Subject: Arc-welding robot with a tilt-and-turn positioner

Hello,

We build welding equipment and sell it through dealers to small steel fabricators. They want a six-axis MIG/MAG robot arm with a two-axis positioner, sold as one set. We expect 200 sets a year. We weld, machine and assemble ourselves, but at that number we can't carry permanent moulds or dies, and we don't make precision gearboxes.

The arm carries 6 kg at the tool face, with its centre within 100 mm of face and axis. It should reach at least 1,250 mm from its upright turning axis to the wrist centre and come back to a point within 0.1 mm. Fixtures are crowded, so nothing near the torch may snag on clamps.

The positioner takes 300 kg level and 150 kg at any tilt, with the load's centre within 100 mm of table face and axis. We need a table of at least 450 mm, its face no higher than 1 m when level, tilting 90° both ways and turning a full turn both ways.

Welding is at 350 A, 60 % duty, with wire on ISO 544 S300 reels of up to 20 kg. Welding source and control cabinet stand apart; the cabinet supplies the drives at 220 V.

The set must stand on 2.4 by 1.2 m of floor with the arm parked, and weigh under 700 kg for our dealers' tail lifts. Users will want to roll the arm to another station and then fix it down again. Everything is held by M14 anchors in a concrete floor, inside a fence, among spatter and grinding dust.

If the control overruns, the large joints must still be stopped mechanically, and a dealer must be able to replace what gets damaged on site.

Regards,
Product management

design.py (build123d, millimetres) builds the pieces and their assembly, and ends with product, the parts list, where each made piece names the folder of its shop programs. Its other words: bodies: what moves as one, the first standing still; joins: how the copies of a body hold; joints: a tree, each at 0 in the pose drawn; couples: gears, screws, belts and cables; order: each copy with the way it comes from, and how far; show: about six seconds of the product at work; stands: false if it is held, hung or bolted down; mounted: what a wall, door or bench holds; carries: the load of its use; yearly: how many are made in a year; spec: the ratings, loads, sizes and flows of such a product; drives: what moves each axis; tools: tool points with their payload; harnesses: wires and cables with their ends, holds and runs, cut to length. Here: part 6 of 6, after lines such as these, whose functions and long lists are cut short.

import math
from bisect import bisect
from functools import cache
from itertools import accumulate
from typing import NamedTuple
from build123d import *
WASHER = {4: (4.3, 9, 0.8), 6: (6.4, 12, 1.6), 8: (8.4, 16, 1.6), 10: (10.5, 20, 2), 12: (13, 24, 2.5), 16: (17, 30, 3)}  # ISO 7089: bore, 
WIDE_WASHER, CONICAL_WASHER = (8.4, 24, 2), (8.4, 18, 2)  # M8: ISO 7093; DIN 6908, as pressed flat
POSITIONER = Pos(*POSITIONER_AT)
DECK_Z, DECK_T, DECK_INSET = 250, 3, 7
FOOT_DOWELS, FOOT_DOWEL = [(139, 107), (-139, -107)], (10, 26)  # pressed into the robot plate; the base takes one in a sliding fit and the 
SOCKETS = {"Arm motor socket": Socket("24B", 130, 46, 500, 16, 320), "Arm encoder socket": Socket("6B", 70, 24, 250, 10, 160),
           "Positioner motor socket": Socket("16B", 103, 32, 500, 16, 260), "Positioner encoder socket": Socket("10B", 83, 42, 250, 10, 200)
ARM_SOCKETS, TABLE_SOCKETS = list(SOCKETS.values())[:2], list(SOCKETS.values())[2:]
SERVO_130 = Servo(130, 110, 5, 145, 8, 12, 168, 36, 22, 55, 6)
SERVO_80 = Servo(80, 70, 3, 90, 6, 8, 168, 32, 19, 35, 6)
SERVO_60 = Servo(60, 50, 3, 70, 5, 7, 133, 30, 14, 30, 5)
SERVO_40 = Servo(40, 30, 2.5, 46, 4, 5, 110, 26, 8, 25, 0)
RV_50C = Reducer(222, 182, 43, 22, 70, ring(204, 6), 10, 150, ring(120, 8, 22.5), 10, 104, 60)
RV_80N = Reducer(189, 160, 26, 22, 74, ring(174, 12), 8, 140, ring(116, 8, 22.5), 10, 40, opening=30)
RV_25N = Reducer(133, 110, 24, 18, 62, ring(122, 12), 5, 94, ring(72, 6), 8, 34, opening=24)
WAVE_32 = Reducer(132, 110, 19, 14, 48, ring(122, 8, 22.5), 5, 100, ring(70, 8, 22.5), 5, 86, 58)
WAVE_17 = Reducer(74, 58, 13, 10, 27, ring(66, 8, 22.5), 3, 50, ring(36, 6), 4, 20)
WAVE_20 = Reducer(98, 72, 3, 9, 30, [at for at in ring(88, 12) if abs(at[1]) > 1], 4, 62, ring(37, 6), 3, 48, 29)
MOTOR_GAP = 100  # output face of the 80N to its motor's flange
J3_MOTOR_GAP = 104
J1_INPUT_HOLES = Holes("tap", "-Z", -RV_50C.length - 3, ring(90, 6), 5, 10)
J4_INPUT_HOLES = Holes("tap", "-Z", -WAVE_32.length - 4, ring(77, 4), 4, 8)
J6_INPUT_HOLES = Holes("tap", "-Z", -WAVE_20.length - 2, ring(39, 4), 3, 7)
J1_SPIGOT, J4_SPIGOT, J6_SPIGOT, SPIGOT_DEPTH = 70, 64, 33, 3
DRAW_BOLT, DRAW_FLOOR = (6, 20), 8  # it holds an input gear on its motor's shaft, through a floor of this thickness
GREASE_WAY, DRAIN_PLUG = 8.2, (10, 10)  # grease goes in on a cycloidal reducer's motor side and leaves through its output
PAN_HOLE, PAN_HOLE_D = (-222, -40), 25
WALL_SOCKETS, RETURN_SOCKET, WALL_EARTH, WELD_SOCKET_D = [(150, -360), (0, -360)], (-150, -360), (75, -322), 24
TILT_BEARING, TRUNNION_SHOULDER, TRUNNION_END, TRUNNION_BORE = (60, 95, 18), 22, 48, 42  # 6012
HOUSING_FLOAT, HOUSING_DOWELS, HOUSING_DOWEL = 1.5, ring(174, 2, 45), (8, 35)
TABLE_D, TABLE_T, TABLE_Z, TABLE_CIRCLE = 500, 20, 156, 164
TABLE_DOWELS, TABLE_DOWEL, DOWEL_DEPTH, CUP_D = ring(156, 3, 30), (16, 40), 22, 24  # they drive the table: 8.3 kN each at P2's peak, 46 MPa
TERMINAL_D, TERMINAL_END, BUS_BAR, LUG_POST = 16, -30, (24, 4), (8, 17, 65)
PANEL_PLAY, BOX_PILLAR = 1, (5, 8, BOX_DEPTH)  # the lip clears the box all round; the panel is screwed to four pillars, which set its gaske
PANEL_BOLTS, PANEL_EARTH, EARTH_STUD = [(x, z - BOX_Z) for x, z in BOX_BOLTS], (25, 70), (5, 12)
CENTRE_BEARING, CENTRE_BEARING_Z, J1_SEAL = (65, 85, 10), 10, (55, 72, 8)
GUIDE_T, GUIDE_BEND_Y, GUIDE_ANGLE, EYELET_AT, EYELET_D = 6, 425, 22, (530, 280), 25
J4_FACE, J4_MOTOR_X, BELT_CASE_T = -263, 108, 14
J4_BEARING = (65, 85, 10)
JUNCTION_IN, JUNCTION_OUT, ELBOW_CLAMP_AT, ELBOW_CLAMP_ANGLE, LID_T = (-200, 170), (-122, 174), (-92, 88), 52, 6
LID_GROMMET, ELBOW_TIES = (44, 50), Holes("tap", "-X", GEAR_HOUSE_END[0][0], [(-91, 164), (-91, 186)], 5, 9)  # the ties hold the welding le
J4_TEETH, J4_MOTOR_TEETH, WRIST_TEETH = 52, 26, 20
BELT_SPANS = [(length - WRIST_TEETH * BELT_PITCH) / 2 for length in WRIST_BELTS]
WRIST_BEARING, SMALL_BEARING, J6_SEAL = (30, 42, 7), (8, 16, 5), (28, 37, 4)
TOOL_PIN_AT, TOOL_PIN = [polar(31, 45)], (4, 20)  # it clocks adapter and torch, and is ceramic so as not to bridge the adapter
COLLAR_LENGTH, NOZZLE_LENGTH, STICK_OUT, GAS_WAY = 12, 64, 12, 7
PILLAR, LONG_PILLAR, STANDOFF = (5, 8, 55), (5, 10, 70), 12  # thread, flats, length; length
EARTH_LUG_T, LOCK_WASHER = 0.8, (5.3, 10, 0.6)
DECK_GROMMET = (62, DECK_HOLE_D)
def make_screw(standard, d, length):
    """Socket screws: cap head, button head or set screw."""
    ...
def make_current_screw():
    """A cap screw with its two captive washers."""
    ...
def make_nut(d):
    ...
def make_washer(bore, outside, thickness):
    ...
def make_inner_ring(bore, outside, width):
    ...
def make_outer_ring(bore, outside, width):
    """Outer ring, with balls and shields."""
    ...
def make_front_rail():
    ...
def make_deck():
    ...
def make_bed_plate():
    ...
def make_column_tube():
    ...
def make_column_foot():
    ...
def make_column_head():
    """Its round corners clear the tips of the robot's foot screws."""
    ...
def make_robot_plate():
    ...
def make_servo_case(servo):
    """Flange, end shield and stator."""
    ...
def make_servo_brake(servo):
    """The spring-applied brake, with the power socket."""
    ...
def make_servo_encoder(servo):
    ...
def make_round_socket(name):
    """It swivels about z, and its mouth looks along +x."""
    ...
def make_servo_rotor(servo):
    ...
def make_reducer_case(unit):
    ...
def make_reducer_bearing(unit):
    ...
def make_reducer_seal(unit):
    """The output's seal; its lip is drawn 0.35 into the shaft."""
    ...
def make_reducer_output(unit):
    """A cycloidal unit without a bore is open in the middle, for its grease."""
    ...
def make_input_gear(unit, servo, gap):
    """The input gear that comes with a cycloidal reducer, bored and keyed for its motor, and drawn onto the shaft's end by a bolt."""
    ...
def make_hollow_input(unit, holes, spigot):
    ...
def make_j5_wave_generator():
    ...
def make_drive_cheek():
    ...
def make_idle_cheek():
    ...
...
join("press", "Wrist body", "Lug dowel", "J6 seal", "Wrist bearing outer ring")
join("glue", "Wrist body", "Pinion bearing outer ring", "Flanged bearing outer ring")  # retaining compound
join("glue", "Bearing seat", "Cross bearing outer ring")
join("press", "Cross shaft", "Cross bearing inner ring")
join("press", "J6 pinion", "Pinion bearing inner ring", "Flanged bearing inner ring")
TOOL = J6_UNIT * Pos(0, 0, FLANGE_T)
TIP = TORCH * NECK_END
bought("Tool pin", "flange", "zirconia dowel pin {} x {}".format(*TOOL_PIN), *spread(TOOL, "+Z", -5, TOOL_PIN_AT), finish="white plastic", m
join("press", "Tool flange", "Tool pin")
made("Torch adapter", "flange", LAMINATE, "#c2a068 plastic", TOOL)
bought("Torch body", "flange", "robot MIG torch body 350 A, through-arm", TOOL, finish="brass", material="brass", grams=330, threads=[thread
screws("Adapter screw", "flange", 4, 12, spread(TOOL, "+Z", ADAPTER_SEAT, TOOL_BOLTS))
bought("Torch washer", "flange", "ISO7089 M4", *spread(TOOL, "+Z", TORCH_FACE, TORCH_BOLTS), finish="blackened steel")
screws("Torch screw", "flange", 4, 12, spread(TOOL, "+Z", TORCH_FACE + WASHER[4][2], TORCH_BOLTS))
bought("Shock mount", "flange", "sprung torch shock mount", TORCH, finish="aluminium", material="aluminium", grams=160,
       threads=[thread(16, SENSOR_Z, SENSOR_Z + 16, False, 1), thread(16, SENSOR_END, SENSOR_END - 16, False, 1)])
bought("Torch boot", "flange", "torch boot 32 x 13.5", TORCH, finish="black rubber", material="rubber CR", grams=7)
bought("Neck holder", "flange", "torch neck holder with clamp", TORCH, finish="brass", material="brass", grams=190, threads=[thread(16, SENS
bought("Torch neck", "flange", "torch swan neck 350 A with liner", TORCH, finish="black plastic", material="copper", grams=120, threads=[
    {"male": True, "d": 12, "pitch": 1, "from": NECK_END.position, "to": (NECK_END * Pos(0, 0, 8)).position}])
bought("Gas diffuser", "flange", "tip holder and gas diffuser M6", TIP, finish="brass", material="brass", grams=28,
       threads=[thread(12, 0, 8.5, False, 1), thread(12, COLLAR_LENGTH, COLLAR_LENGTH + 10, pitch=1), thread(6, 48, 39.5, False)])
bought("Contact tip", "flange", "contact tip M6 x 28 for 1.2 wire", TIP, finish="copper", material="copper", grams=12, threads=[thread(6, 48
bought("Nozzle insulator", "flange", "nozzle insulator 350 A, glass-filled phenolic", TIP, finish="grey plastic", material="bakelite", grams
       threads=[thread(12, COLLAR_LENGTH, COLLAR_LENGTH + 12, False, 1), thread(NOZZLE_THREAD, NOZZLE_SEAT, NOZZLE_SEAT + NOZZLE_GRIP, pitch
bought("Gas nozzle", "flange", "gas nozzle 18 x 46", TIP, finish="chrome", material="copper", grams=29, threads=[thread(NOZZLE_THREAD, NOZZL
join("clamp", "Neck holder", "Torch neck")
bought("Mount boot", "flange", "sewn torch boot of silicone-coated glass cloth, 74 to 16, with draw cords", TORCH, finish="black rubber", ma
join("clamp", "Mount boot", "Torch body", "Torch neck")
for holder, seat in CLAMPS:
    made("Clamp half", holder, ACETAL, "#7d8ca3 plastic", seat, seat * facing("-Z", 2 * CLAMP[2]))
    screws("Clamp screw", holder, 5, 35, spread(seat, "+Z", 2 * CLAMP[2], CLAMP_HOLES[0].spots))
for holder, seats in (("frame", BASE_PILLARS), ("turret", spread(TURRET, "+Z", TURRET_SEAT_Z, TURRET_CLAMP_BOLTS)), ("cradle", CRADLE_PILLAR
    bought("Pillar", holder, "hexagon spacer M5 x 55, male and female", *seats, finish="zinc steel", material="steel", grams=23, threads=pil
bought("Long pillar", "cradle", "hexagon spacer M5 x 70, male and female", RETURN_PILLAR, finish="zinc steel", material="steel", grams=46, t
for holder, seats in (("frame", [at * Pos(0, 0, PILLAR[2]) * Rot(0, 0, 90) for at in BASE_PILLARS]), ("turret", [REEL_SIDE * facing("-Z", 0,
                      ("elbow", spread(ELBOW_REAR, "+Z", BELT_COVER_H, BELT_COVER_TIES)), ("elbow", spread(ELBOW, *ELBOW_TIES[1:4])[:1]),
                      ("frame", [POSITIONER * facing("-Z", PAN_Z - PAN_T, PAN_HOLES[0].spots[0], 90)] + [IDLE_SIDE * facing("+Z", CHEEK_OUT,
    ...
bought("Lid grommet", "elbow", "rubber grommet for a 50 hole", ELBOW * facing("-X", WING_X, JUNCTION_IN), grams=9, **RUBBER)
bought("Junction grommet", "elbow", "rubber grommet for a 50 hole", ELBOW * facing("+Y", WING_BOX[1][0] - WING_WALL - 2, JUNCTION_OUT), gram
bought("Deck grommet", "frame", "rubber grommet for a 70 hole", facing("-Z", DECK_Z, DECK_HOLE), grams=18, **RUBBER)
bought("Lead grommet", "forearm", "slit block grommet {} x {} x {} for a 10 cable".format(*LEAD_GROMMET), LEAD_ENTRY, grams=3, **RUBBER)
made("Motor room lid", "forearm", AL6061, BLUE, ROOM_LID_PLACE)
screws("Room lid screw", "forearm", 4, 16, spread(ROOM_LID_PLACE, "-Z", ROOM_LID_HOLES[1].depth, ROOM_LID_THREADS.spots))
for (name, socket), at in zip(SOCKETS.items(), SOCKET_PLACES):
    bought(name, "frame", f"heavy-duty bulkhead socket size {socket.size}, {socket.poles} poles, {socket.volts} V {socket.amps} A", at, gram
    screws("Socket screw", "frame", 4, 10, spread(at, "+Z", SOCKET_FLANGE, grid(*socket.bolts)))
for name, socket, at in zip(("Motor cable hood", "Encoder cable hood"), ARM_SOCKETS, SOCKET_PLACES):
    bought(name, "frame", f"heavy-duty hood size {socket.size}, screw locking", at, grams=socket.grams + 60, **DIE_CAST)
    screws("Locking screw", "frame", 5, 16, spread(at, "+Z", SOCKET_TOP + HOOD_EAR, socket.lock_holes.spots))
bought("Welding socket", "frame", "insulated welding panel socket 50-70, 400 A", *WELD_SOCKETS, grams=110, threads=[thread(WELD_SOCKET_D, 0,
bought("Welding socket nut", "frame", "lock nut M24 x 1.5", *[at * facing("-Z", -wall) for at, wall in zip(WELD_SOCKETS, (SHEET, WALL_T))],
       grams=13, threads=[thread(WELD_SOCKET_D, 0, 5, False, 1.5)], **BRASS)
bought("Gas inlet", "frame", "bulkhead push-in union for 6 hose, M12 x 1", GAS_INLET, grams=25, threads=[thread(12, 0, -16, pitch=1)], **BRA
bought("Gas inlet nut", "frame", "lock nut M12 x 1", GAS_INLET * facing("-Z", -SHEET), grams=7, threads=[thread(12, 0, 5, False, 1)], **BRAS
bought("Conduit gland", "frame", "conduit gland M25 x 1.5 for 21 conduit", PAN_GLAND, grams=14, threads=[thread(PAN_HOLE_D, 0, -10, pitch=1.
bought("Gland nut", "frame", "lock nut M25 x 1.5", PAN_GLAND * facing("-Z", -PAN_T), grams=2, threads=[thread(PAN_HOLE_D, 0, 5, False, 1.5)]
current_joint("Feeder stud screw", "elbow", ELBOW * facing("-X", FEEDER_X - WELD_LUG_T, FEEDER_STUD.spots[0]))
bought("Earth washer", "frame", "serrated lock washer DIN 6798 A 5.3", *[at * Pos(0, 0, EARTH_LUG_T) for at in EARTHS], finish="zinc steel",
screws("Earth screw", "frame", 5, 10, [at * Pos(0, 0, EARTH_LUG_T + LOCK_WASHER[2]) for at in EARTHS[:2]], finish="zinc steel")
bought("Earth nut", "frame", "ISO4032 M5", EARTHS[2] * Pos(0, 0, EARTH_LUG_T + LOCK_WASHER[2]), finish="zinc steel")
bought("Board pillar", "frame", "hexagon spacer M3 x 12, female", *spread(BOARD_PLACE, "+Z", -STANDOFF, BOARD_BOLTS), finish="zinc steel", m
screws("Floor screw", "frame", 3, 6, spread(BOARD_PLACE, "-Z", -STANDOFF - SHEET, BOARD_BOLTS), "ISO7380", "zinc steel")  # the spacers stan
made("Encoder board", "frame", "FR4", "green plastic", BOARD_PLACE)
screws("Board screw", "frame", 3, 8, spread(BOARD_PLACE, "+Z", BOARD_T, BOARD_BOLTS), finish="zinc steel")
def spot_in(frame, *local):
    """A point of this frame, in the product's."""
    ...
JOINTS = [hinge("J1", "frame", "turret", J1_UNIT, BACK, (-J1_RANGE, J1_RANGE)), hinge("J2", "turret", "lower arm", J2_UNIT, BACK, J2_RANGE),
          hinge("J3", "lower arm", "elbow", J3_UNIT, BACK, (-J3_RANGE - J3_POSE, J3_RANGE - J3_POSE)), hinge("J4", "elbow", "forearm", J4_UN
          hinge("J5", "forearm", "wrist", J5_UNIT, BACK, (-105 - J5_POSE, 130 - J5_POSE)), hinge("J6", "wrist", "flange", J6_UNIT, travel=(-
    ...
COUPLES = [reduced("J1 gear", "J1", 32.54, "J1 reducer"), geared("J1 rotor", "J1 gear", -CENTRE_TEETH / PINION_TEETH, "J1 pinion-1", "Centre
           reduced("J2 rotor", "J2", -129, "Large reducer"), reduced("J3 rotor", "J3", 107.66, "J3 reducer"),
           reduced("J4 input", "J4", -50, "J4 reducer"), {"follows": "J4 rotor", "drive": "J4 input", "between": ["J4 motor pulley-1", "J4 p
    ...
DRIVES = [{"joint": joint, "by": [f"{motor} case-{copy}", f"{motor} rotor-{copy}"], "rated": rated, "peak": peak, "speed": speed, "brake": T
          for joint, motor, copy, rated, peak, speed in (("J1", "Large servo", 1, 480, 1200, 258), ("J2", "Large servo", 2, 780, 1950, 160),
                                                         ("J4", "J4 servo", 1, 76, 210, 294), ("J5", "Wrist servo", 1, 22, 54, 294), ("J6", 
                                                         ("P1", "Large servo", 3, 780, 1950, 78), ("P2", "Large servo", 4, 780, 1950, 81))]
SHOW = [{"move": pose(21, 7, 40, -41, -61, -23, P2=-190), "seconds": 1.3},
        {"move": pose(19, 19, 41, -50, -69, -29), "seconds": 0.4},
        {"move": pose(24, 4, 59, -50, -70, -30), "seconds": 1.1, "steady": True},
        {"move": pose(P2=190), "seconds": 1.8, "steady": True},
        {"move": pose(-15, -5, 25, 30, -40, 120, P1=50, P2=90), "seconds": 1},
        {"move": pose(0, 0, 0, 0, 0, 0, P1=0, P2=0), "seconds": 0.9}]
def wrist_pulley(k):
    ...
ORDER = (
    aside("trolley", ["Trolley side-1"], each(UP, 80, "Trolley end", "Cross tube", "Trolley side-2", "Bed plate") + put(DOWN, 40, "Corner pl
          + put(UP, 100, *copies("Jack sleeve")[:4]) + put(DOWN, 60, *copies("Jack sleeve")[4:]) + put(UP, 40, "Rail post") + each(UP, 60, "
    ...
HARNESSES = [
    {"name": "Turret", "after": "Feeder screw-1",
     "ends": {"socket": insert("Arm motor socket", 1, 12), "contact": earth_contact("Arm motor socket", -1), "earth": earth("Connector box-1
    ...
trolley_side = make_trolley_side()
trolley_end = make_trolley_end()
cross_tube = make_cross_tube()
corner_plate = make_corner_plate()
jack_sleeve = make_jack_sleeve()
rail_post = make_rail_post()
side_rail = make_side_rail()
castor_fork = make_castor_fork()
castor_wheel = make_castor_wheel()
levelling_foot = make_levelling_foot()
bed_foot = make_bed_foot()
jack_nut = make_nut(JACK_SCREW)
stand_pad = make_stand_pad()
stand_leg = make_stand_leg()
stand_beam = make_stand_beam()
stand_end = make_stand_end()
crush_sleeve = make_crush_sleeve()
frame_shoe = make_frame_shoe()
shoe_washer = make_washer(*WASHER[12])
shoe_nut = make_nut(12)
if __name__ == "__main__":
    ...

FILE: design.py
    cradle_rib = make_cradle_rib()
    motor_adapter = make_motor_adapter()
    bolt_sleeve = make_bolt_sleeve()
    table_washer = make_washer(*WIDE_WASHER)
    table_plug = make_table_plug()
    dowel_cup = make_dowel_cup()
    brush_holder = make_brush_holder()
    brush_terminal = make_brush_terminal()
    brush_spring = make_brush_spring()
    return_brush = make_return_brush()
    motor_hood_wrap = make_motor_hood_wrap()
    skirt_trough = make_skirt_trough()
    skirt_side = make_skirt_side()
    skirt_face = make_skirt_face()
    skirt_wing = make_skirt_wing()
    grease_nipple = make_grease_nipple()
    angled_nipple = make_angled_nipple()
    drain_plug = make_screw("ISO4026", *DRAIN_PLUG)
    large_servo_case = make_servo_case(SERVO_130)
    large_servo_brake = make_servo_brake(SERVO_130)
    large_servo_encoder = make_servo_encoder(SERVO_130)
    large_servo_rotor = make_servo_rotor(SERVO_130)
    power_socket = make_round_socket("power")
    encoder_socket = make_round_socket("encoder")
    large_reducer_case = make_reducer_case(RV_80N)
    large_reducer_bearing = make_reducer_bearing(RV_80N)
    large_reducer_seal = make_reducer_seal(RV_80N)
    large_reducer_output = make_reducer_output(RV_80N)
    large_reducer_input = make_input_gear(RV_80N, SERVO_130, MOTOR_GAP)
    panel_nut = make_clinch_nut()
    j2_output_washer = make_washer(*WASHER[10])
    stop_pad = make_stop_pad()
    stop_buffer = make_stop_buffer()
    reel_post = make_reel_post()
    j3_output_washer = make_washer(*WASHER[8])
    stop_post = make_stop_post()
    j3_stop_pin = make_j3_stop_pin()
    j3_buffer = make_j3_buffer()
    wrist_servo_case = make_servo_case(SERVO_40)
    wrist_servo_brake = make_servo_brake(SERVO_40)
    wrist_servo_encoder = make_servo_encoder(SERVO_40)
    wrist_servo_rotor = make_servo_rotor(SERVO_40)
    wrist_motor_plate = make_wrist_motor_plate()
    wrist_pulley = make_wrist_pulley()
    pulley_ring = make_pulley_ring()
    cross_bearing_outer_ring = make_outer_ring(*SMALL_BEARING)
    cross_bearing_inner_ring = make_inner_ring(*SMALL_BEARING)
    mitre_gear = make_mitre_gear()
    feeder_bush = make_feeder_bush()
    clamp_half = make_clamp_half()
    pillar = make_pillar(*PILLAR)
    tie_mount = make_tie_mount()
    welding_socket = make_feed_through(WELD_SOCKET_D, 13, 16, 24, 12)
    welding_socket_nut = make_lock_nut(WELD_SOCKET_D)
    earth_washer = make_washer(*LOCK_WASHER)
    board_pillar = make_board_pillar()
    assembly = Compound(children=[
        *[at * trolley_side for at in PLACES["Trolley side"]],  # Trolley side
        *[at * trolley_end for at in PLACES["Trolley end"]],  # Trolley end
        *[at * cross_tube for at in PLACES["Cross tube"]],  # Cross tube
        PLACES["Bed plate"][0] * make_bed_plate(),  # Bed plate-1
        *[at * corner_plate for at in PLACES["Corner plate"]],  # Corner plate
        *[at * jack_sleeve for at in PLACES["Jack sleeve"]],  # Jack sleeve
        PLACES["Deck"][0] * make_deck(),  # Deck-1
        *[at * rail_post for at in PLACES["Rail post"]],  # Rail post
        *[at * side_rail for at in PLACES["Side rail"]],  # Side rail
        PLACES["Front rail"][0] * make_front_rail(),  # Front rail-1
        *[at * castor_fork for at in PLACES["Castor fork"]],  # Castor fork
        *[at * castor_wheel for at in PLACES["Castor wheel"]],  # Castor wheel
        *[at * make_screw("ISO4762", 8, 12) for at in PLACES["Castor screw"]],  # Castor screw
        *[at * levelling_foot for at in PLACES["Levelling foot"]],  # Levelling foot
        *[at * bed_foot for at in PLACES["Bed foot"]],  # Bed foot
        *[at * jack_nut for at in PLACES["Jack nut"]],  # Jack nut
        PLACES["Column foot"][0] * make_column_foot(),  # Column foot-1
        PLACES["Column tube"][0] * make_column_tube(),  # Column tube-1
        PLACES["Column head"][0] * make_column_head(),  # Column head-1
        PLACES["Robot plate"][0] * make_robot_plate(),  # Robot plate-1
        *[at * make_screw("ISO4762", 12, 30) for at in PLACES["Column screw"]],  # Column screw
        *[at * make_screw("ISO4762", 12, 25) for at in PLACES["Head screw"]],  # Head screw
        *[at * make_dowel(*FOOT_DOWEL) for at in PLACES["Foot dowel"]],  # Foot dowel
        *[at * stand_pad for at in PLACES["Stand pad"]],  # Stand pad
        *[at * stand_leg for at in PLACES["Stand leg"]],  # Stand leg
        *[at * stand_beam for at in PLACES["Stand beam"]],  # Stand beam
        *[at * stand_end for at in PLACES["Stand end"]],  # Stand end
        *[at * crush_sleeve for at in PLACES["Crush sleeve"]],  # Crush sleeve
        *[at * frame_shoe for at in PLACES["Frame shoe"]],  # Frame shoe
        PLACES["Drive cheek"][0] * make_drive_cheek(),  # Drive cheek-1
        PLACES["Idle cheek"][0] * make_idle_cheek(),  # Idle cheek-1
        PLACES["Front wall"][0] * make_front_wall(),  # Front wall-1
        PLACES["Rear wall"][0] * make_rear_wall(),  # Rear wall-1
        PLACES["Floor pan"][0] * make_floor_pan(),  # Floor pan-1
        *[at * shoe_washer for at in PLACES["Shoe washer"]],  # Shoe washer
        *[at * make_screw("ISO4762", 12, 80) for at in PLACES["Shoe screw"]],  # Shoe screw
        *[at * shoe_nut for at in PLACES["Shoe nut"]],  # Shoe nut
        PLACES["Cradle plate"][0] * make_cradle_plate(),  # Cradle plate-1
        PLACES["End disc"][0] * make_end_disc(),  # End disc-1
        PLACES["Stop disc"][0] * make_stop_disc(),  # Stop disc-1
        *[at * cradle_rib for at in PLACES["Cradle rib"]],  # Cradle rib
        *[at * motor_adapter for at in PLACES["Motor adapter"]],  # Motor adapter
        *[at * make_screw("ISO4762", 8, 80) for at in PLACES["P1 case screw"]],  # P1 case screw
        *[at * make_screw("ISO4762", 8, 25) for at in PLACES["P1 motor screw"]],  # P1 motor screw
        *[at * make_screw("ISO4762", 8, 80) for at in PLACES["P2 case screw"]],  # P2 case screw
        *[at * make_screw("ISO4762", 8, 25) for at in PLACES["P2 motor screw"]],  # P2 motor screw
        *[at * make_screw("ISO4762", 10, 30) for at in PLACES["P1 output screw"]],  # P1 output screw
        PLACES["Trunnion"][0] * make_trunnion(),  # Trunnion-1
        *[at * make_screw("ISO4762", 10, 30) for at in PLACES["Trunnion screw"]],  # Trunnion screw
        PLACES["Tilt bearing outer ring"][0] * make_outer_ring(*TILT_BEARING),  # Tilt bearing outer ring-1
        PLACES["Tilt bearing inner ring"][0] * make_inner_ring(*TILT_BEARING),  # Tilt bearing inner ring-1
        PLACES["Bearing housing"][0] * make_bearing_housing(),  # Bearing housing-1
        *[at * make_screw("ISO4762", 8, 40) for at in PLACES["Housing screw"]],  # Housing screw
        *[at * make_washer(*WASHER[8]) for at in PLACES["Housing washer"]],  # Housing washer
        *[at * make_dowel(*HOUSING_DOWEL) for at in PLACES["Housing dowel"]],  # Housing dowel
        PLACES["Table hub"][0] * make_table_hub(),  # Table hub-1
        *[at * make_screw("ISO4762", 10, 40) for at in PLACES["P2 output screw"]],  # P2 output screw
        PLACES["Table insulator"][0] * make_table_insulator(),  # Table insulator-1
        PLACES["Table"][0] * make_table(),  # Table-1
        *[at * bolt_sleeve for at in PLACES["Bolt sleeve"]],  # Bolt sleeve
        *[at * table_washer for at in PLACES["Table washer"]],  # Table washer
        *[at * make_screw("ISO4762", 8, 30) for at in PLACES["Table screw"]],  # Table screw
        *[at * table_plug for at in PLACES["Table plug"]],  # Table plug
        *[at * make_dowel(*TABLE_DOWEL) for at in PLACES["Table dowel"]],  # Table dowel
        *[at * dowel_cup for at in PLACES["Dowel cup"]],  # Dowel cup
        *[at * brush_holder for at in PLACES["Brush holder"]],  # Brush holder
        *[at * brush_terminal for at in PLACES["Brush terminal"]],  # Brush terminal
        *[at * make_screw("ISO4762", 5, 16) for at in PLACES["Holder screw"]],  # Holder screw
        *[at * brush_spring for at in PLACES["Brush spring"]],  # Brush spring
        *[at * return_brush for at in PLACES["Return brush"]],  # Return brush
        PLACES["Bus bar"][0] * make_bus_bar(),  # Bus bar-1
        PLACES["Lug post"][0] * make_pillar(*LUG_POST),  # Lug post-1
        PLACES["Brush screw"][0] * make_current_screw(),  # Brush screw-1
        PLACES["Bus bar screw"][0] * make_current_screw(),  # Bus bar screw-1
        PLACES["Hood brim"][0] * make_hood_brim(),  # Hood brim-1
        PLACES["Hood wrap"][0] * make_hood_wrap(),  # Hood wrap-1
        PLACES["Hood face"][0] * make_hood_face(),  # Hood face-1
        *[at * make_screw("ISO4762", 6, 12) for at in PLACES["Hood screw"]],  # Hood screw
        PLACES["Motor hood brim"][0] * make_motor_hood_brim(),  # Motor hood brim-1
        *[at * motor_hood_wrap for at in PLACES["Motor hood wrap"]],  # Motor hood wrap
        PLACES["Motor hood face"][0] * make_motor_hood_face(),  # Motor hood face-1
        *[at * make_screw("ISO4762", 6, 12) for at in PLACES["Motor hood screw"]],  # Motor hood screw
        *[at * skirt_trough for at in PLACES["Skirt trough"]],  # Skirt trough
        *[at * skirt_side for at in PLACES["Skirt side"]],  # Skirt side
        *[at * skirt_face for at in PLACES["Skirt face"]],  # Skirt face
        *[at * skirt_wing for at in PLACES["Skirt wing"]],  # Skirt wing
        *[at * make_screw("ISO4762", 5, 10) for at in PLACES["Skirt screw"]],  # Skirt screw
        PLACES["Base"][0] * make_base(),  # Base-1
        *[at * make_washer(*WASHER[16]) for at in PLACES["Foot washer"]],  # Foot washer
        *[at * make_screw("ISO4762", 16, 45) for at in PLACES["Foot screw"]],  # Foot screw
        *[at * make_screw("ISO7380", 5, 8) for at in PLACES["Bonding screw"]],  # Bonding screw
        PLACES["Turret"][0] * make_turret(),  # Turret-1
        *[at * stop_pad for at in PLACES["Stop pad"]],  # Stop pad
        *[at * grease_nipple for at in PLACES["Grease nipple"]],  # Grease nipple
        *[at * angled_nipple for at in PLACES["Angled nipple"]],  # Angled nipple
        *[at * drain_plug for at in PLACES["Drain plug"]],  # Drain plug
        *[at * large_servo_case for at in PLACES["Large servo case"]],  # Large servo case
        *[at * large_servo_brake for at in PLACES["Large servo brake"]],  # Large servo brake
        *[at * large_servo_encoder for at in PLACES["Large servo encoder"]],  # Large servo encoder
        *[at * large_servo_rotor for at in PLACES["Large servo rotor"]],  # Large servo rotor
        *[at * power_socket for at in PLACES["Large servo power socket"]],  # Large servo power socket
        *[at * encoder_socket for at in PLACES["Large servo encoder socket"]],  # Large servo encoder socket
        PLACES["J1 reducer case"][0] * make_reducer_case(RV_50C),  # J1 reducer case-1
        PLACES["J1 reducer bearing"][0] * make_reducer_bearing(RV_50C),  # J1 reducer bearing-1
        PLACES["J1 reducer seal"][0] * make_reducer_seal(RV_50C),  # J1 reducer seal-1
        PLACES["J1 reducer output"][0] * make_j1_reducer_output(),  # J1 reducer output-1
        PLACES["J1 reducer input"][0] * make_hollow_input(RV_50C, J1_INPUT_HOLES, J1_SPIGOT),  # J1 reducer input-1
        *[at * large_reducer_case for at in PLACES["Large reducer case"]],  # Large reducer case
        *[at * large_reducer_bearing for at in PLACES["Large reducer bearing"]],  # Large reducer bearing
        *[at * large_reducer_seal for at in PLACES["Large reducer seal"]],  # Large reducer seal
        *[at * large_reducer_output for at in PLACES["Large reducer output"]],  # Large reducer output
        *[at * large_reducer_input for at in PLACES["Large reducer input"]],  # Large reducer input
        *[at * make_screw("ISO4762", 10, 40) for at in PLACES["J1 case screw"]],  # J1 case screw
        *[at * make_screw("ISO4762", 10, 35) for at in PLACES["J1 output screw"]],  # J1 output screw
        PLACES["Centre gear"][0] * make_centre_gear(),  # Centre gear-1
        *[at * make_screw("ISO4762", 5, 30) for at in PLACES["Centre gear screw"]],  # Centre gear screw
        PLACES["Centre bearing outer ring"][0] * make_outer_ring(*CENTRE_BEARING),  # Centre bearing outer ring-1
        PLACES["Centre bearing inner ring"][0] * make_inner_ring(*CENTRE_BEARING),  # Centre bearing inner ring-1
        PLACES["J1 seal"][0] * make_lip_seal(*J1_SEAL),  # J1 seal-1
        PLACES["Cable sleeve"][0] * make_cable_sleeve(),  # Cable sleeve-1
        PLACES["Sleeve liner"][0] * make_sleeve_liner(),  # Sleeve liner-1
        *[at * make_screw("ISO4762", 5, 12) for at in PLACES["Sleeve screw"]],  # Sleeve screw
        PLACES["J1 pinion"][0] * make_j1_pinion(),  # J1 pinion-1
        PLACES["Pinion set screw"][0] * make_screw("ISO4026", 6, 8),  # Pinion set screw-1
        *[at * make_screw("ISO4762", 8, 25) for at in PLACES["J1 motor screw"]],  # J1 motor screw
        *[at * make_screw("ISO4762", 8, 25) for at in PLACES["J2 motor screw"]],  # J2 motor screw
        PLACES["Connector box"][0] * make_connector_box(),  # Connector box-1
        *[at * make_pillar(*BOX_PILLAR) for at in PLACES["Box pillar"]],  # Box pillar
        PLACES["Connector panel"][0] * make_connector_panel(),  # Connector panel-1
        PLACES["Panel gasket"][0] * make_panel_gasket(),  # Panel gasket-1
        *[at * panel_nut for at in PLACES["Panel nut"]],  # Panel nut
        *[at * make_screw("ISO7380", 5, 10) for at in PLACES["Panel screw"]],  # Panel screw
        PLACES["Earth stud"][0] * make_earth_stud(),  # Earth stud-1
        PLACES["Earth nut"][0] * make_nut(EARTH_STUD[0]),  # Earth nut-1
        *[at * make_screw("ISO4762", 8, 35) for at in PLACES["J2 case screw"]],  # J2 case screw
        PLACES["Shoulder cover"][0] * make_shoulder_cover(),  # Shoulder cover-1
        *[at * make_screw("ISO4762", 5, 16) for at in PLACES["Shoulder cover screw"]],  # Shoulder cover screw
        PLACES["Lower arm"][0] * make_lower_arm(),  # Lower arm-1
        *[at * j2_output_washer for at in PLACES["J2 output washer"]],  # J2 output washer
        *[at * make_screw("ISO4762", 10, 35) for at in PLACES["J2 output screw"]],  # J2 output screw
        *[at * make_screw("ISO7380", 6, 10) for at in PLACES["Dog screw"]],  # Dog screw
        *[at * reel_post for at in PLACES["Reel post"]],  # Reel post
        PLACES["Reel arm"][0] * make_reel_arm(),  # Reel arm-1
        *[at * make_screw("ISO4762", 10, 110) for at in PLACES["Reel post screw"]],  # Reel post screw

        PLACES["Guide arm"][0] * make_guide_arm(),  # Guide arm-1
        PLACES["Reel axle"][0] * make_reel_axle(),  # Reel axle-1
        PLACES["Reel hub"][0] * make_reel_hub(),  # Reel hub-1
        *[at * make_screw("ISO4762", 8, 25) for at in PLACES["Spindle screw"]],  # Spindle screw
        PLACES["Wire eyelet"][0] * make_wire_eyelet(),  # Wire eyelet-1
        PLACES["Eyelet nut"][0] * make_lock_nut(EYELET_D),  # Eyelet nut-1
        PLACES["Elbow"][0] * make_elbow(),  # Elbow-1
        PLACES["J3 reducer case"][0] * make_reducer_case(RV_25N),  # J3 reducer case-1
        PLACES["J3 reducer bearing"][0] * make_reducer_bearing(RV_25N),  # J3 reducer bearing-1
        PLACES["J3 reducer seal"][0] * make_reducer_seal(RV_25N),  # J3 reducer seal-1
        PLACES["J3 reducer output"][0] * make_reducer_output(RV_25N),  # J3 reducer output-1
        PLACES["J3 reducer input"][0] * make_input_gear(RV_25N, SERVO_80, J3_MOTOR_GAP),  # J3 reducer input-1
        *[at * make_screw("ISO4762", 5, 30) for at in PLACES["J3 case screw"]],  # J3 case screw
        *[at * j3_output_washer for at in PLACES["J3 output washer"]],  # J3 output washer
        *[at * make_screw("ISO4762", 8, 30) for at in PLACES["J3 output screw"]],  # J3 output screw
        PLACES["J3 servo case"][0] * make_servo_case(SERVO_80),  # J3 servo case-1
        PLACES["J3 servo brake"][0] * make_servo_brake(SERVO_80),  # J3 servo brake-1
        PLACES["J3 servo encoder"][0] * make_servo_encoder(SERVO_80),  # J3 servo encoder-1
        PLACES["J3 servo rotor"][0] * make_servo_rotor(SERVO_80),  # J3 servo rotor-1
        *[at * make_screw("ISO4762", 6, 18) for at in PLACES["J3 motor screw"]],  # J3 motor screw
        *[at * make_screw("ISO4762", *DRAW_BOLT) for at in PLACES["Draw bolt"]],  # Draw bolt
        *[at * stop_post for at in PLACES["Stop post"]],  # Stop post
        *[at * stop_buffer for at in PLACES["Stop buffer"]],  # Stop buffer
        PLACES["J1 stop pin"][0] * make_j1_stop_pin(),  # J1 stop pin-1
        *[at * j3_stop_pin for at in PLACES["J3 stop pin"]],  # J3 stop pin
        *[at * j3_buffer for at in PLACES["J3 buffer"]],  # J3 buffer
        PLACES["J4 reducer case"][0] * make_reducer_case(WAVE_32),  # J4 reducer case-1
        PLACES["J4 reducer bearing"][0] * make_reducer_bearing(WAVE_32),  # J4 reducer bearing-1
        PLACES["J4 reducer seal"][0] * make_reducer_seal(WAVE_32),  # J4 reducer seal-1
        PLACES["J4 reducer output"][0] * make_reducer_output(WAVE_32),  # J4 reducer output-1
        PLACES["J4 reducer input"][0] * make_hollow_input(WAVE_32, J4_INPUT_HOLES, J4_SPIGOT),  # J4 reducer input-1
        *[at * make_screw("ISO4762", 5, 25) for at in PLACES["J4 case screw"]],  # J4 case screw
        PLACES["J4 input tube"][0] * make_j4_input_tube(),  # J4 input tube-1
        *[at * make_screw("ISO4762", 4, 12) for at in PLACES["J4 tube screw"]],  # J4 tube screw
        PLACES["J4 bearing outer ring"][0] * make_outer_ring(*J4_BEARING),  # J4 bearing outer ring-1
        PLACES["J4 bearing inner ring"][0] * make_inner_ring(*J4_BEARING),  # J4 bearing inner ring-1
        PLACES["J4 servo case"][0] * make_servo_case(SERVO_60),  # J4 servo case-1
        PLACES["J4 servo brake"][0] * make_servo_brake(SERVO_60),  # J4 servo brake-1
        PLACES["J4 servo encoder"][0] * make_servo_encoder(SERVO_60),  # J4 servo encoder-1
        PLACES["J4 servo rotor"][0] * make_servo_rotor(SERVO_60),  # J4 servo rotor-1
        PLACES["J4 motor plate"][0] * make_j4_motor_plate(),  # J4 motor plate-1
        *[at * make_screw("ISO4762", 5, 12) for at in PLACES["J4 motor screw"]],  # J4 motor screw
        *[at * make_screw("ISO4762", 5, 12) for at in PLACES["J4 plate screw"]],  # J4 plate screw
        PLACES["J4 pulley"][0] * make_j4_pulley(),  # J4 pulley-1
        PLACES["J4 key"][0] * make_j4_key(),  # J4 key-1
        PLACES["J4 pulley set screw"][0] * make_screw("ISO4026", 4, 6),  # J4 pulley set screw-1
        PLACES["J4 motor pulley"][0] * make_j4_motor_pulley(),  # J4 motor pulley-1
        PLACES["J4 motor pulley set screw"][0] * make_screw("ISO4026", 4, 6),  # J4 motor pulley set screw-1
        PLACES["J4 belt"][0] * make_belt(J4_TEETH, J4_MOTOR_TEETH, J4_MOTOR_X),  # J4 belt-1
        PLACES["Belt cover"][0] * make_belt_cover(),  # Belt cover-1
        *[at * make_screw("ISO4762", 4, 40) for at in PLACES["Belt cover screw"]],  # Belt cover screw
        PLACES["Guide tube"][0] * make_guide_tube(),  # Guide tube-1
        *[at * make_screw("ISO4762", 4, 12) for at in PLACES["Guide screw"]],  # Guide screw
        PLACES["Junction lid"][0] * make_junction_lid(),  # Junction lid-1
        *[at * make_screw("ISO7380", 4, 12) for at in PLACES["Lid screw"]],  # Lid screw
        PLACES["Feeder bracket"][0] * make_feeder_bracket(),  # Feeder bracket-1
        *[at * make_screw("ISO4762", 8, 16) for at in PLACES["Bracket screw"]],  # Bracket screw
        PLACES["Wire feeder"][0] * make_wire_feeder(),  # Wire feeder-1
        PLACES["Feeder insulator"][0] * make_feeder_insulator(),  # Feeder insulator-1
        *[at * feeder_bush for at in PLACES["Feeder bush"]],  # Feeder bush
        *[at * make_washer(*WASHER[6]) for at in PLACES["Feeder washer"]],  # Feeder washer
        *[at * make_screw("ISO4762", 6, 20) for at in PLACES["Feeder screw"]],  # Feeder screw
        PLACES["Forearm"][0] * make_forearm(),  # Forearm-1
        *[at * make_screw("ISO4762", 5, 20) for at in PLACES["J4 output screw"]],  # J4 output screw
        PLACES["J5 reducer case"][0] * make_reducer_case(WAVE_17),  # J5 reducer case-1
        PLACES["J5 reducer bearing"][0] * make_reducer_bearing(WAVE_17),  # J5 reducer bearing-1
        PLACES["J5 reducer seal"][0] * make_reducer_seal(WAVE_17),  # J5 reducer seal-1
        PLACES["J5 reducer output"][0] * make_reducer_output(WAVE_17),  # J5 reducer output-1
        PLACES["J5 reducer input"][0] * make_j5_wave_generator(),  # J5 reducer input-1
        *[at * make_screw("ISO4762", 3, 16) for at in PLACES["J5 case screw"]],  # J5 case screw
        *[at * wrist_servo_case for at in PLACES["Wrist servo case"]],  # Wrist servo case
        *[at * wrist_servo_brake for at in PLACES["Wrist servo brake"]],  # Wrist servo brake
        *[at * wrist_servo_encoder for at in PLACES["Wrist servo encoder"]],  # Wrist servo encoder
        *[at * wrist_servo_rotor for at in PLACES["Wrist servo rotor"]],  # Wrist servo rotor
        *[at * wrist_motor_plate for at in PLACES["Wrist motor plate"]],  # Wrist motor plate
        *[at * make_screw("ISO4762", 4, 10) for at in PLACES["J5 motor screw"]],  # J5 motor screw
        *[at * make_screw("ISO4762", 4, 12) for at in PLACES["J5 plate screw"]],  # J5 plate screw
        *[at * make_screw("ISO4762", 4, 10) for at in PLACES["J6 motor screw"]],  # J6 motor screw
        *[at * make_screw("ISO4762", 4, 12) for at in PLACES["J6 plate screw"]],  # J6 plate screw
        *[at * wrist_pulley for at in PLACES["Wrist pulley"]],  # Wrist pulley
        *[at * make_screw("ISO4026", 4, 6) for at in PLACES["Wrist pulley set screw"]],  # Wrist pulley set screw
        *[at * pulley_ring for at in PLACES["Pulley ring"]],  # Pulley ring
        PLACES["J5 belt"][0] * make_belt(WRIST_TEETH, WRIST_TEETH, BELT_SPANS[0]),  # J5 belt-1
        PLACES["J6 belt"][0] * make_belt(WRIST_TEETH, WRIST_TEETH, BELT_SPANS[1]),  # J6 belt-1
        PLACES["Left cover"][0] * make_left_cover(),  # Left cover-1
        PLACES["Right cover"][0] * make_right_cover(),  # Right cover-1
        *[at * make_screw("ISO4762", 4, 16) for at in PLACES["Left cover screw"]],  # Left cover screw
        *[at * make_screw("ISO4762", 4, 16) for at in PLACES["Right cover screw"]],  # Right cover screw
        PLACES["Wrist body"][0] * make_wrist_body(),  # Wrist body-1
        PLACES["Wrist lug"][0] * make_wrist_lug(),  # Wrist lug-1
        *[at * make_screw("ISO4762", 4, 12) for at in PLACES["J5 output screw"]],  # J5 output screw
        *[at * make_screw("ISO4762", 5, 16) for at in PLACES["Lug screw"]],  # Lug screw
        *[at * make_dowel(5, 16) for at in PLACES["Lug dowel"]],  # Lug dowel
        PLACES["Gear cap"][0] * make_gear_cap(),  # Gear cap-1
        *[at * make_screw("ISO4762", 3, 8) for at in PLACES["Cap screw"]],  # Cap screw
        PLACES["Bearing seat"][0] * make_bearing_seat(),  # Bearing seat-1
        PLACES["Seat shim"][0] * make_seat_shim(),  # Seat shim-1
        *[at * make_screw("ISO4762", 4, 12) for at in PLACES["Seat screw"]],  # Seat screw
        PLACES["Wrist bearing outer ring"][0] * make_outer_ring(*WRIST_BEARING),  # Wrist bearing outer ring-1
        PLACES["Wrist bearing inner ring"][0] * make_inner_ring(*WRIST_BEARING),  # Wrist bearing inner ring-1
        *[at * cross_bearing_outer_ring for at in PLACES["Cross bearing outer ring"]],  # Cross bearing outer ring
        *[at * cross_bearing_inner_ring for at in PLACES["Cross bearing inner ring"]],  # Cross bearing inner ring
        PLACES["Cross shaft"][0] * make_cross_shaft(),  # Cross shaft-1
        *[at * mitre_gear for at in PLACES["Mitre gear"]],  # Mitre gear
        *[at * make_screw("ISO4026", 3, 3) for at in PLACES["Mitre set screw"]],  # Mitre set screw
        PLACES["J6 pinion"][0] * make_j6_pinion(),  # J6 pinion-1
        PLACES["Pinion bearing outer ring"][0] * make_outer_ring(*SMALL_BEARING),  # Pinion bearing outer ring-1
        PLACES["Pinion bearing inner ring"][0] * make_inner_ring(*SMALL_BEARING),  # Pinion bearing inner ring-1
        PLACES["Flanged bearing outer ring"][0] * make_flanged_ring(),  # Flanged bearing outer ring-1
        PLACES["Flanged bearing inner ring"][0] * make_inner_ring(*SMALL_BEARING),  # Flanged bearing inner ring-1
        PLACES["Bearing spacer"][0] * make_bearing_spacer(),  # Bearing spacer-1
        PLACES["Spacer set screw"][0] * make_screw("ISO4026", 4, 10),  # Spacer set screw-1
        PLACES["J6 reducer case"][0] * make_reducer_case(WAVE_20),  # J6 reducer case-1
        PLACES["J6 reducer bearing"][0] * make_reducer_bearing(WAVE_20),  # J6 reducer bearing-1
        PLACES["J6 reducer seal"][0] * make_reducer_seal(WAVE_20),  # J6 reducer seal-1
        PLACES["J6 reducer output"][0] * make_reducer_output(WAVE_20),  # J6 reducer output-1
        PLACES["J6 reducer input"][0] * make_hollow_input(WAVE_20, J6_INPUT_HOLES, J6_SPIGOT),  # J6 reducer input-1
        PLACES["J6 gear"][0] * make_j6_gear(),  # J6 gear-1
        *[at * make_screw("ISO4762", 4, 16) for at in PLACES["J6 case screw"]],  # J6 case screw
        *[at * make_screw("ISO4762", 3, 14) for at in PLACES["J6 gear screw"]],  # J6 gear screw
        PLACES["J6 seal"][0] * make_lip_seal(*J6_SEAL),  # J6 seal-1
        PLACES["Tool flange"][0] * make_tool_flange(),  # Tool flange-1
        *[at * make_screw("ISO4762", 3, 10) for at in PLACES["J6 output screw"]],  # J6 output screw
        PLACES["Tool pin"][0] * make_dowel(*TOOL_PIN),  # Tool pin-1
        PLACES["Torch adapter"][0] * make_torch_adapter(),  # Torch adapter-1
        PLACES["Torch body"][0] * make_torch_body(),  # Torch body-1
        *[at * make_screw("ISO4762", 4, 12) for at in PLACES["Adapter screw"]],  # Adapter screw
        *[at * make_washer(*WASHER[4]) for at in PLACES["Torch washer"]],  # Torch washer
        *[at * make_screw("ISO4762", 4, 12) for at in PLACES["Torch screw"]],  # Torch screw
        PLACES["Shock mount"][0] * make_shock_mount(),  # Shock mount-1
        PLACES["Torch boot"][0] * make_torch_boot(),  # Torch boot-1
        PLACES["Neck holder"][0] * make_neck_holder(),  # Neck holder-1
        PLACES["Mount boot"][0] * make_mount_boot(),  # Mount boot-1
        PLACES["Torch neck"][0] * make_torch_neck(),  # Torch neck-1
        PLACES["Gas diffuser"][0] * make_gas_diffuser(),  # Gas diffuser-1
        PLACES["Contact tip"][0] * make_contact_tip(),  # Contact tip-1
        PLACES["Nozzle insulator"][0] * make_nozzle_insulator(),  # Nozzle insulator-1
        PLACES["Gas nozzle"][0] * make_gas_nozzle(),  # Gas nozzle-1
        *[at * clamp_half for at in PLACES["Clamp half"]],  # Clamp half
        *[at * make_screw("ISO4762", 5, 35) for at in PLACES["Clamp screw"]],  # Clamp screw
        *[at * pillar for at in PLACES["Pillar"]],  # Pillar
        PLACES["Long pillar"][0] * make_pillar(*LONG_PILLAR),  # Long pillar-1
        *[at * tie_mount for at in PLACES["Tie mount"]],  # Tie mount
        PLACES["Lid grommet"][0] * make_grommet(*LID_GROMMET, LID_T),  # Lid grommet-1
        PLACES["Junction grommet"][0] * make_grommet(*LID_GROMMET, LID_T),  # Junction grommet-1
        PLACES["Deck grommet"][0] * make_grommet(*DECK_GROMMET, DECK_T),  # Deck grommet-1
        PLACES["Lead grommet"][0] * make_lead_grommet(),  # Lead grommet-1
        PLACES["Motor room lid"][0] * make_motor_room_lid(),  # Motor room lid-1
        *[at * make_screw("ISO4762", 4, 16) for at in PLACES["Room lid screw"]],  # Room lid screw
        PLACES["Arm motor socket"][0] * make_bulkhead_socket(SOCKETS["Arm motor socket"]),  # Arm motor socket-1
        PLACES["Arm encoder socket"][0] * make_bulkhead_socket(SOCKETS["Arm encoder socket"]),  # Arm encoder socket-1
        PLACES["Positioner motor socket"][0] * make_bulkhead_socket(SOCKETS["Positioner motor socket"]),  # Positioner motor socket-1
        PLACES["Positioner encoder socket"][0] * make_bulkhead_socket(SOCKETS["Positioner encoder socket"]),  # Positioner encoder socket-1
        *[at * make_screw("ISO4762", 4, 10) for at in PLACES["Socket screw"]],  # Socket screw
        PLACES["Motor cable hood"][0] * make_cable_hood(ARM_SOCKETS[0]),  # Motor cable hood-1
        PLACES["Encoder cable hood"][0] * make_cable_hood(ARM_SOCKETS[1]),  # Encoder cable hood-1
        *[at * make_screw("ISO4762", 5, 16) for at in PLACES["Locking screw"]],  # Locking screw
        *[at * welding_socket for at in PLACES["Welding socket"]],  # Welding socket
        *[at * welding_socket_nut for at in PLACES["Welding socket nut"]],  # Welding socket nut
        PLACES["Gas inlet"][0] * make_feed_through(12, 4, 14, 16),  # Gas inlet-1
        PLACES["Gas inlet nut"][0] * make_lock_nut(12),  # Gas inlet nut-1
        PLACES["Conduit gland"][0] * make_feed_through(PAN_HOLE_D, 21, 16, 10),  # Conduit gland-1
        PLACES["Gland nut"][0] * make_lock_nut(PAN_HOLE_D),  # Gland nut-1
        PLACES["Feeder stud screw"][0] * make_current_screw(),  # Feeder stud screw-1
        *[at * earth_washer for at in PLACES["Earth washer"]],  # Earth washer
        *[at * make_screw("ISO4762", 5, 10) for at in PLACES["Earth screw"]],  # Earth screw
        *[at * board_pillar for at in PLACES["Board pillar"]],  # Board pillar
        *[at * make_screw("ISO7380", 3, 6) for at in PLACES["Floor screw"]],  # Floor screw
        PLACES["Encoder board"][0] * make_encoder_board(),  # Encoder board-1
        *[at * make_screw("ISO4762", 3, 8) for at in PLACES["Board screw"]],  # Board screw
    ])

product = {
    "name": "Six-axis arc-welding robot with two-axis positioner",
    "yearly": 200,
    "pieces": PIECES, "bodies": BODIES, "joins": JOINS, "joints": JOINTS, "couples": COUPLES, "drives": DRIVES, "order": ORDER, "harnesses": HARNESSES,
    # The table's load chart: 300 kg level, 150 kg tilted, with the centre of gravity within 100 of its face and axis; that asks 510 N m of P1's 780.
    "tools": [{"on": "Tool flange-1", "at": spot_in(TOOL), "payload_kg": 6}, {"on": "Table-1", "at": spot_in(POSITIONER, 0, 0, TABLE_Z + TABLE_T), "payload_kg": 300}],
    "carries": [{"on": ["Table-1"], "newtons": 2950}, {"on": ["Reel hub-1"], "newtons": 200}, {"on": ["Feeder bracket-1"], "newtons": 150}],
    "stands": False, "mounted": copies("Stand pad", "Levelling foot"),  # by M14 floor anchors, inside a fence
    "show": SHOW,
    "spec": {"grams": 610000,  # estimate: arm 170 kg, positioner 240 kg, stand, column and trolley 200 kg
             "volts": 220, "flows": [{"of": "argon", "bar": 0.1, "in": spot_in(TOOL), "out": spot_in(TIP, 5.4, 0, COLLAR_LENGTH + NOZZLE_LENGTH - 8), "bore": 2}]},
}
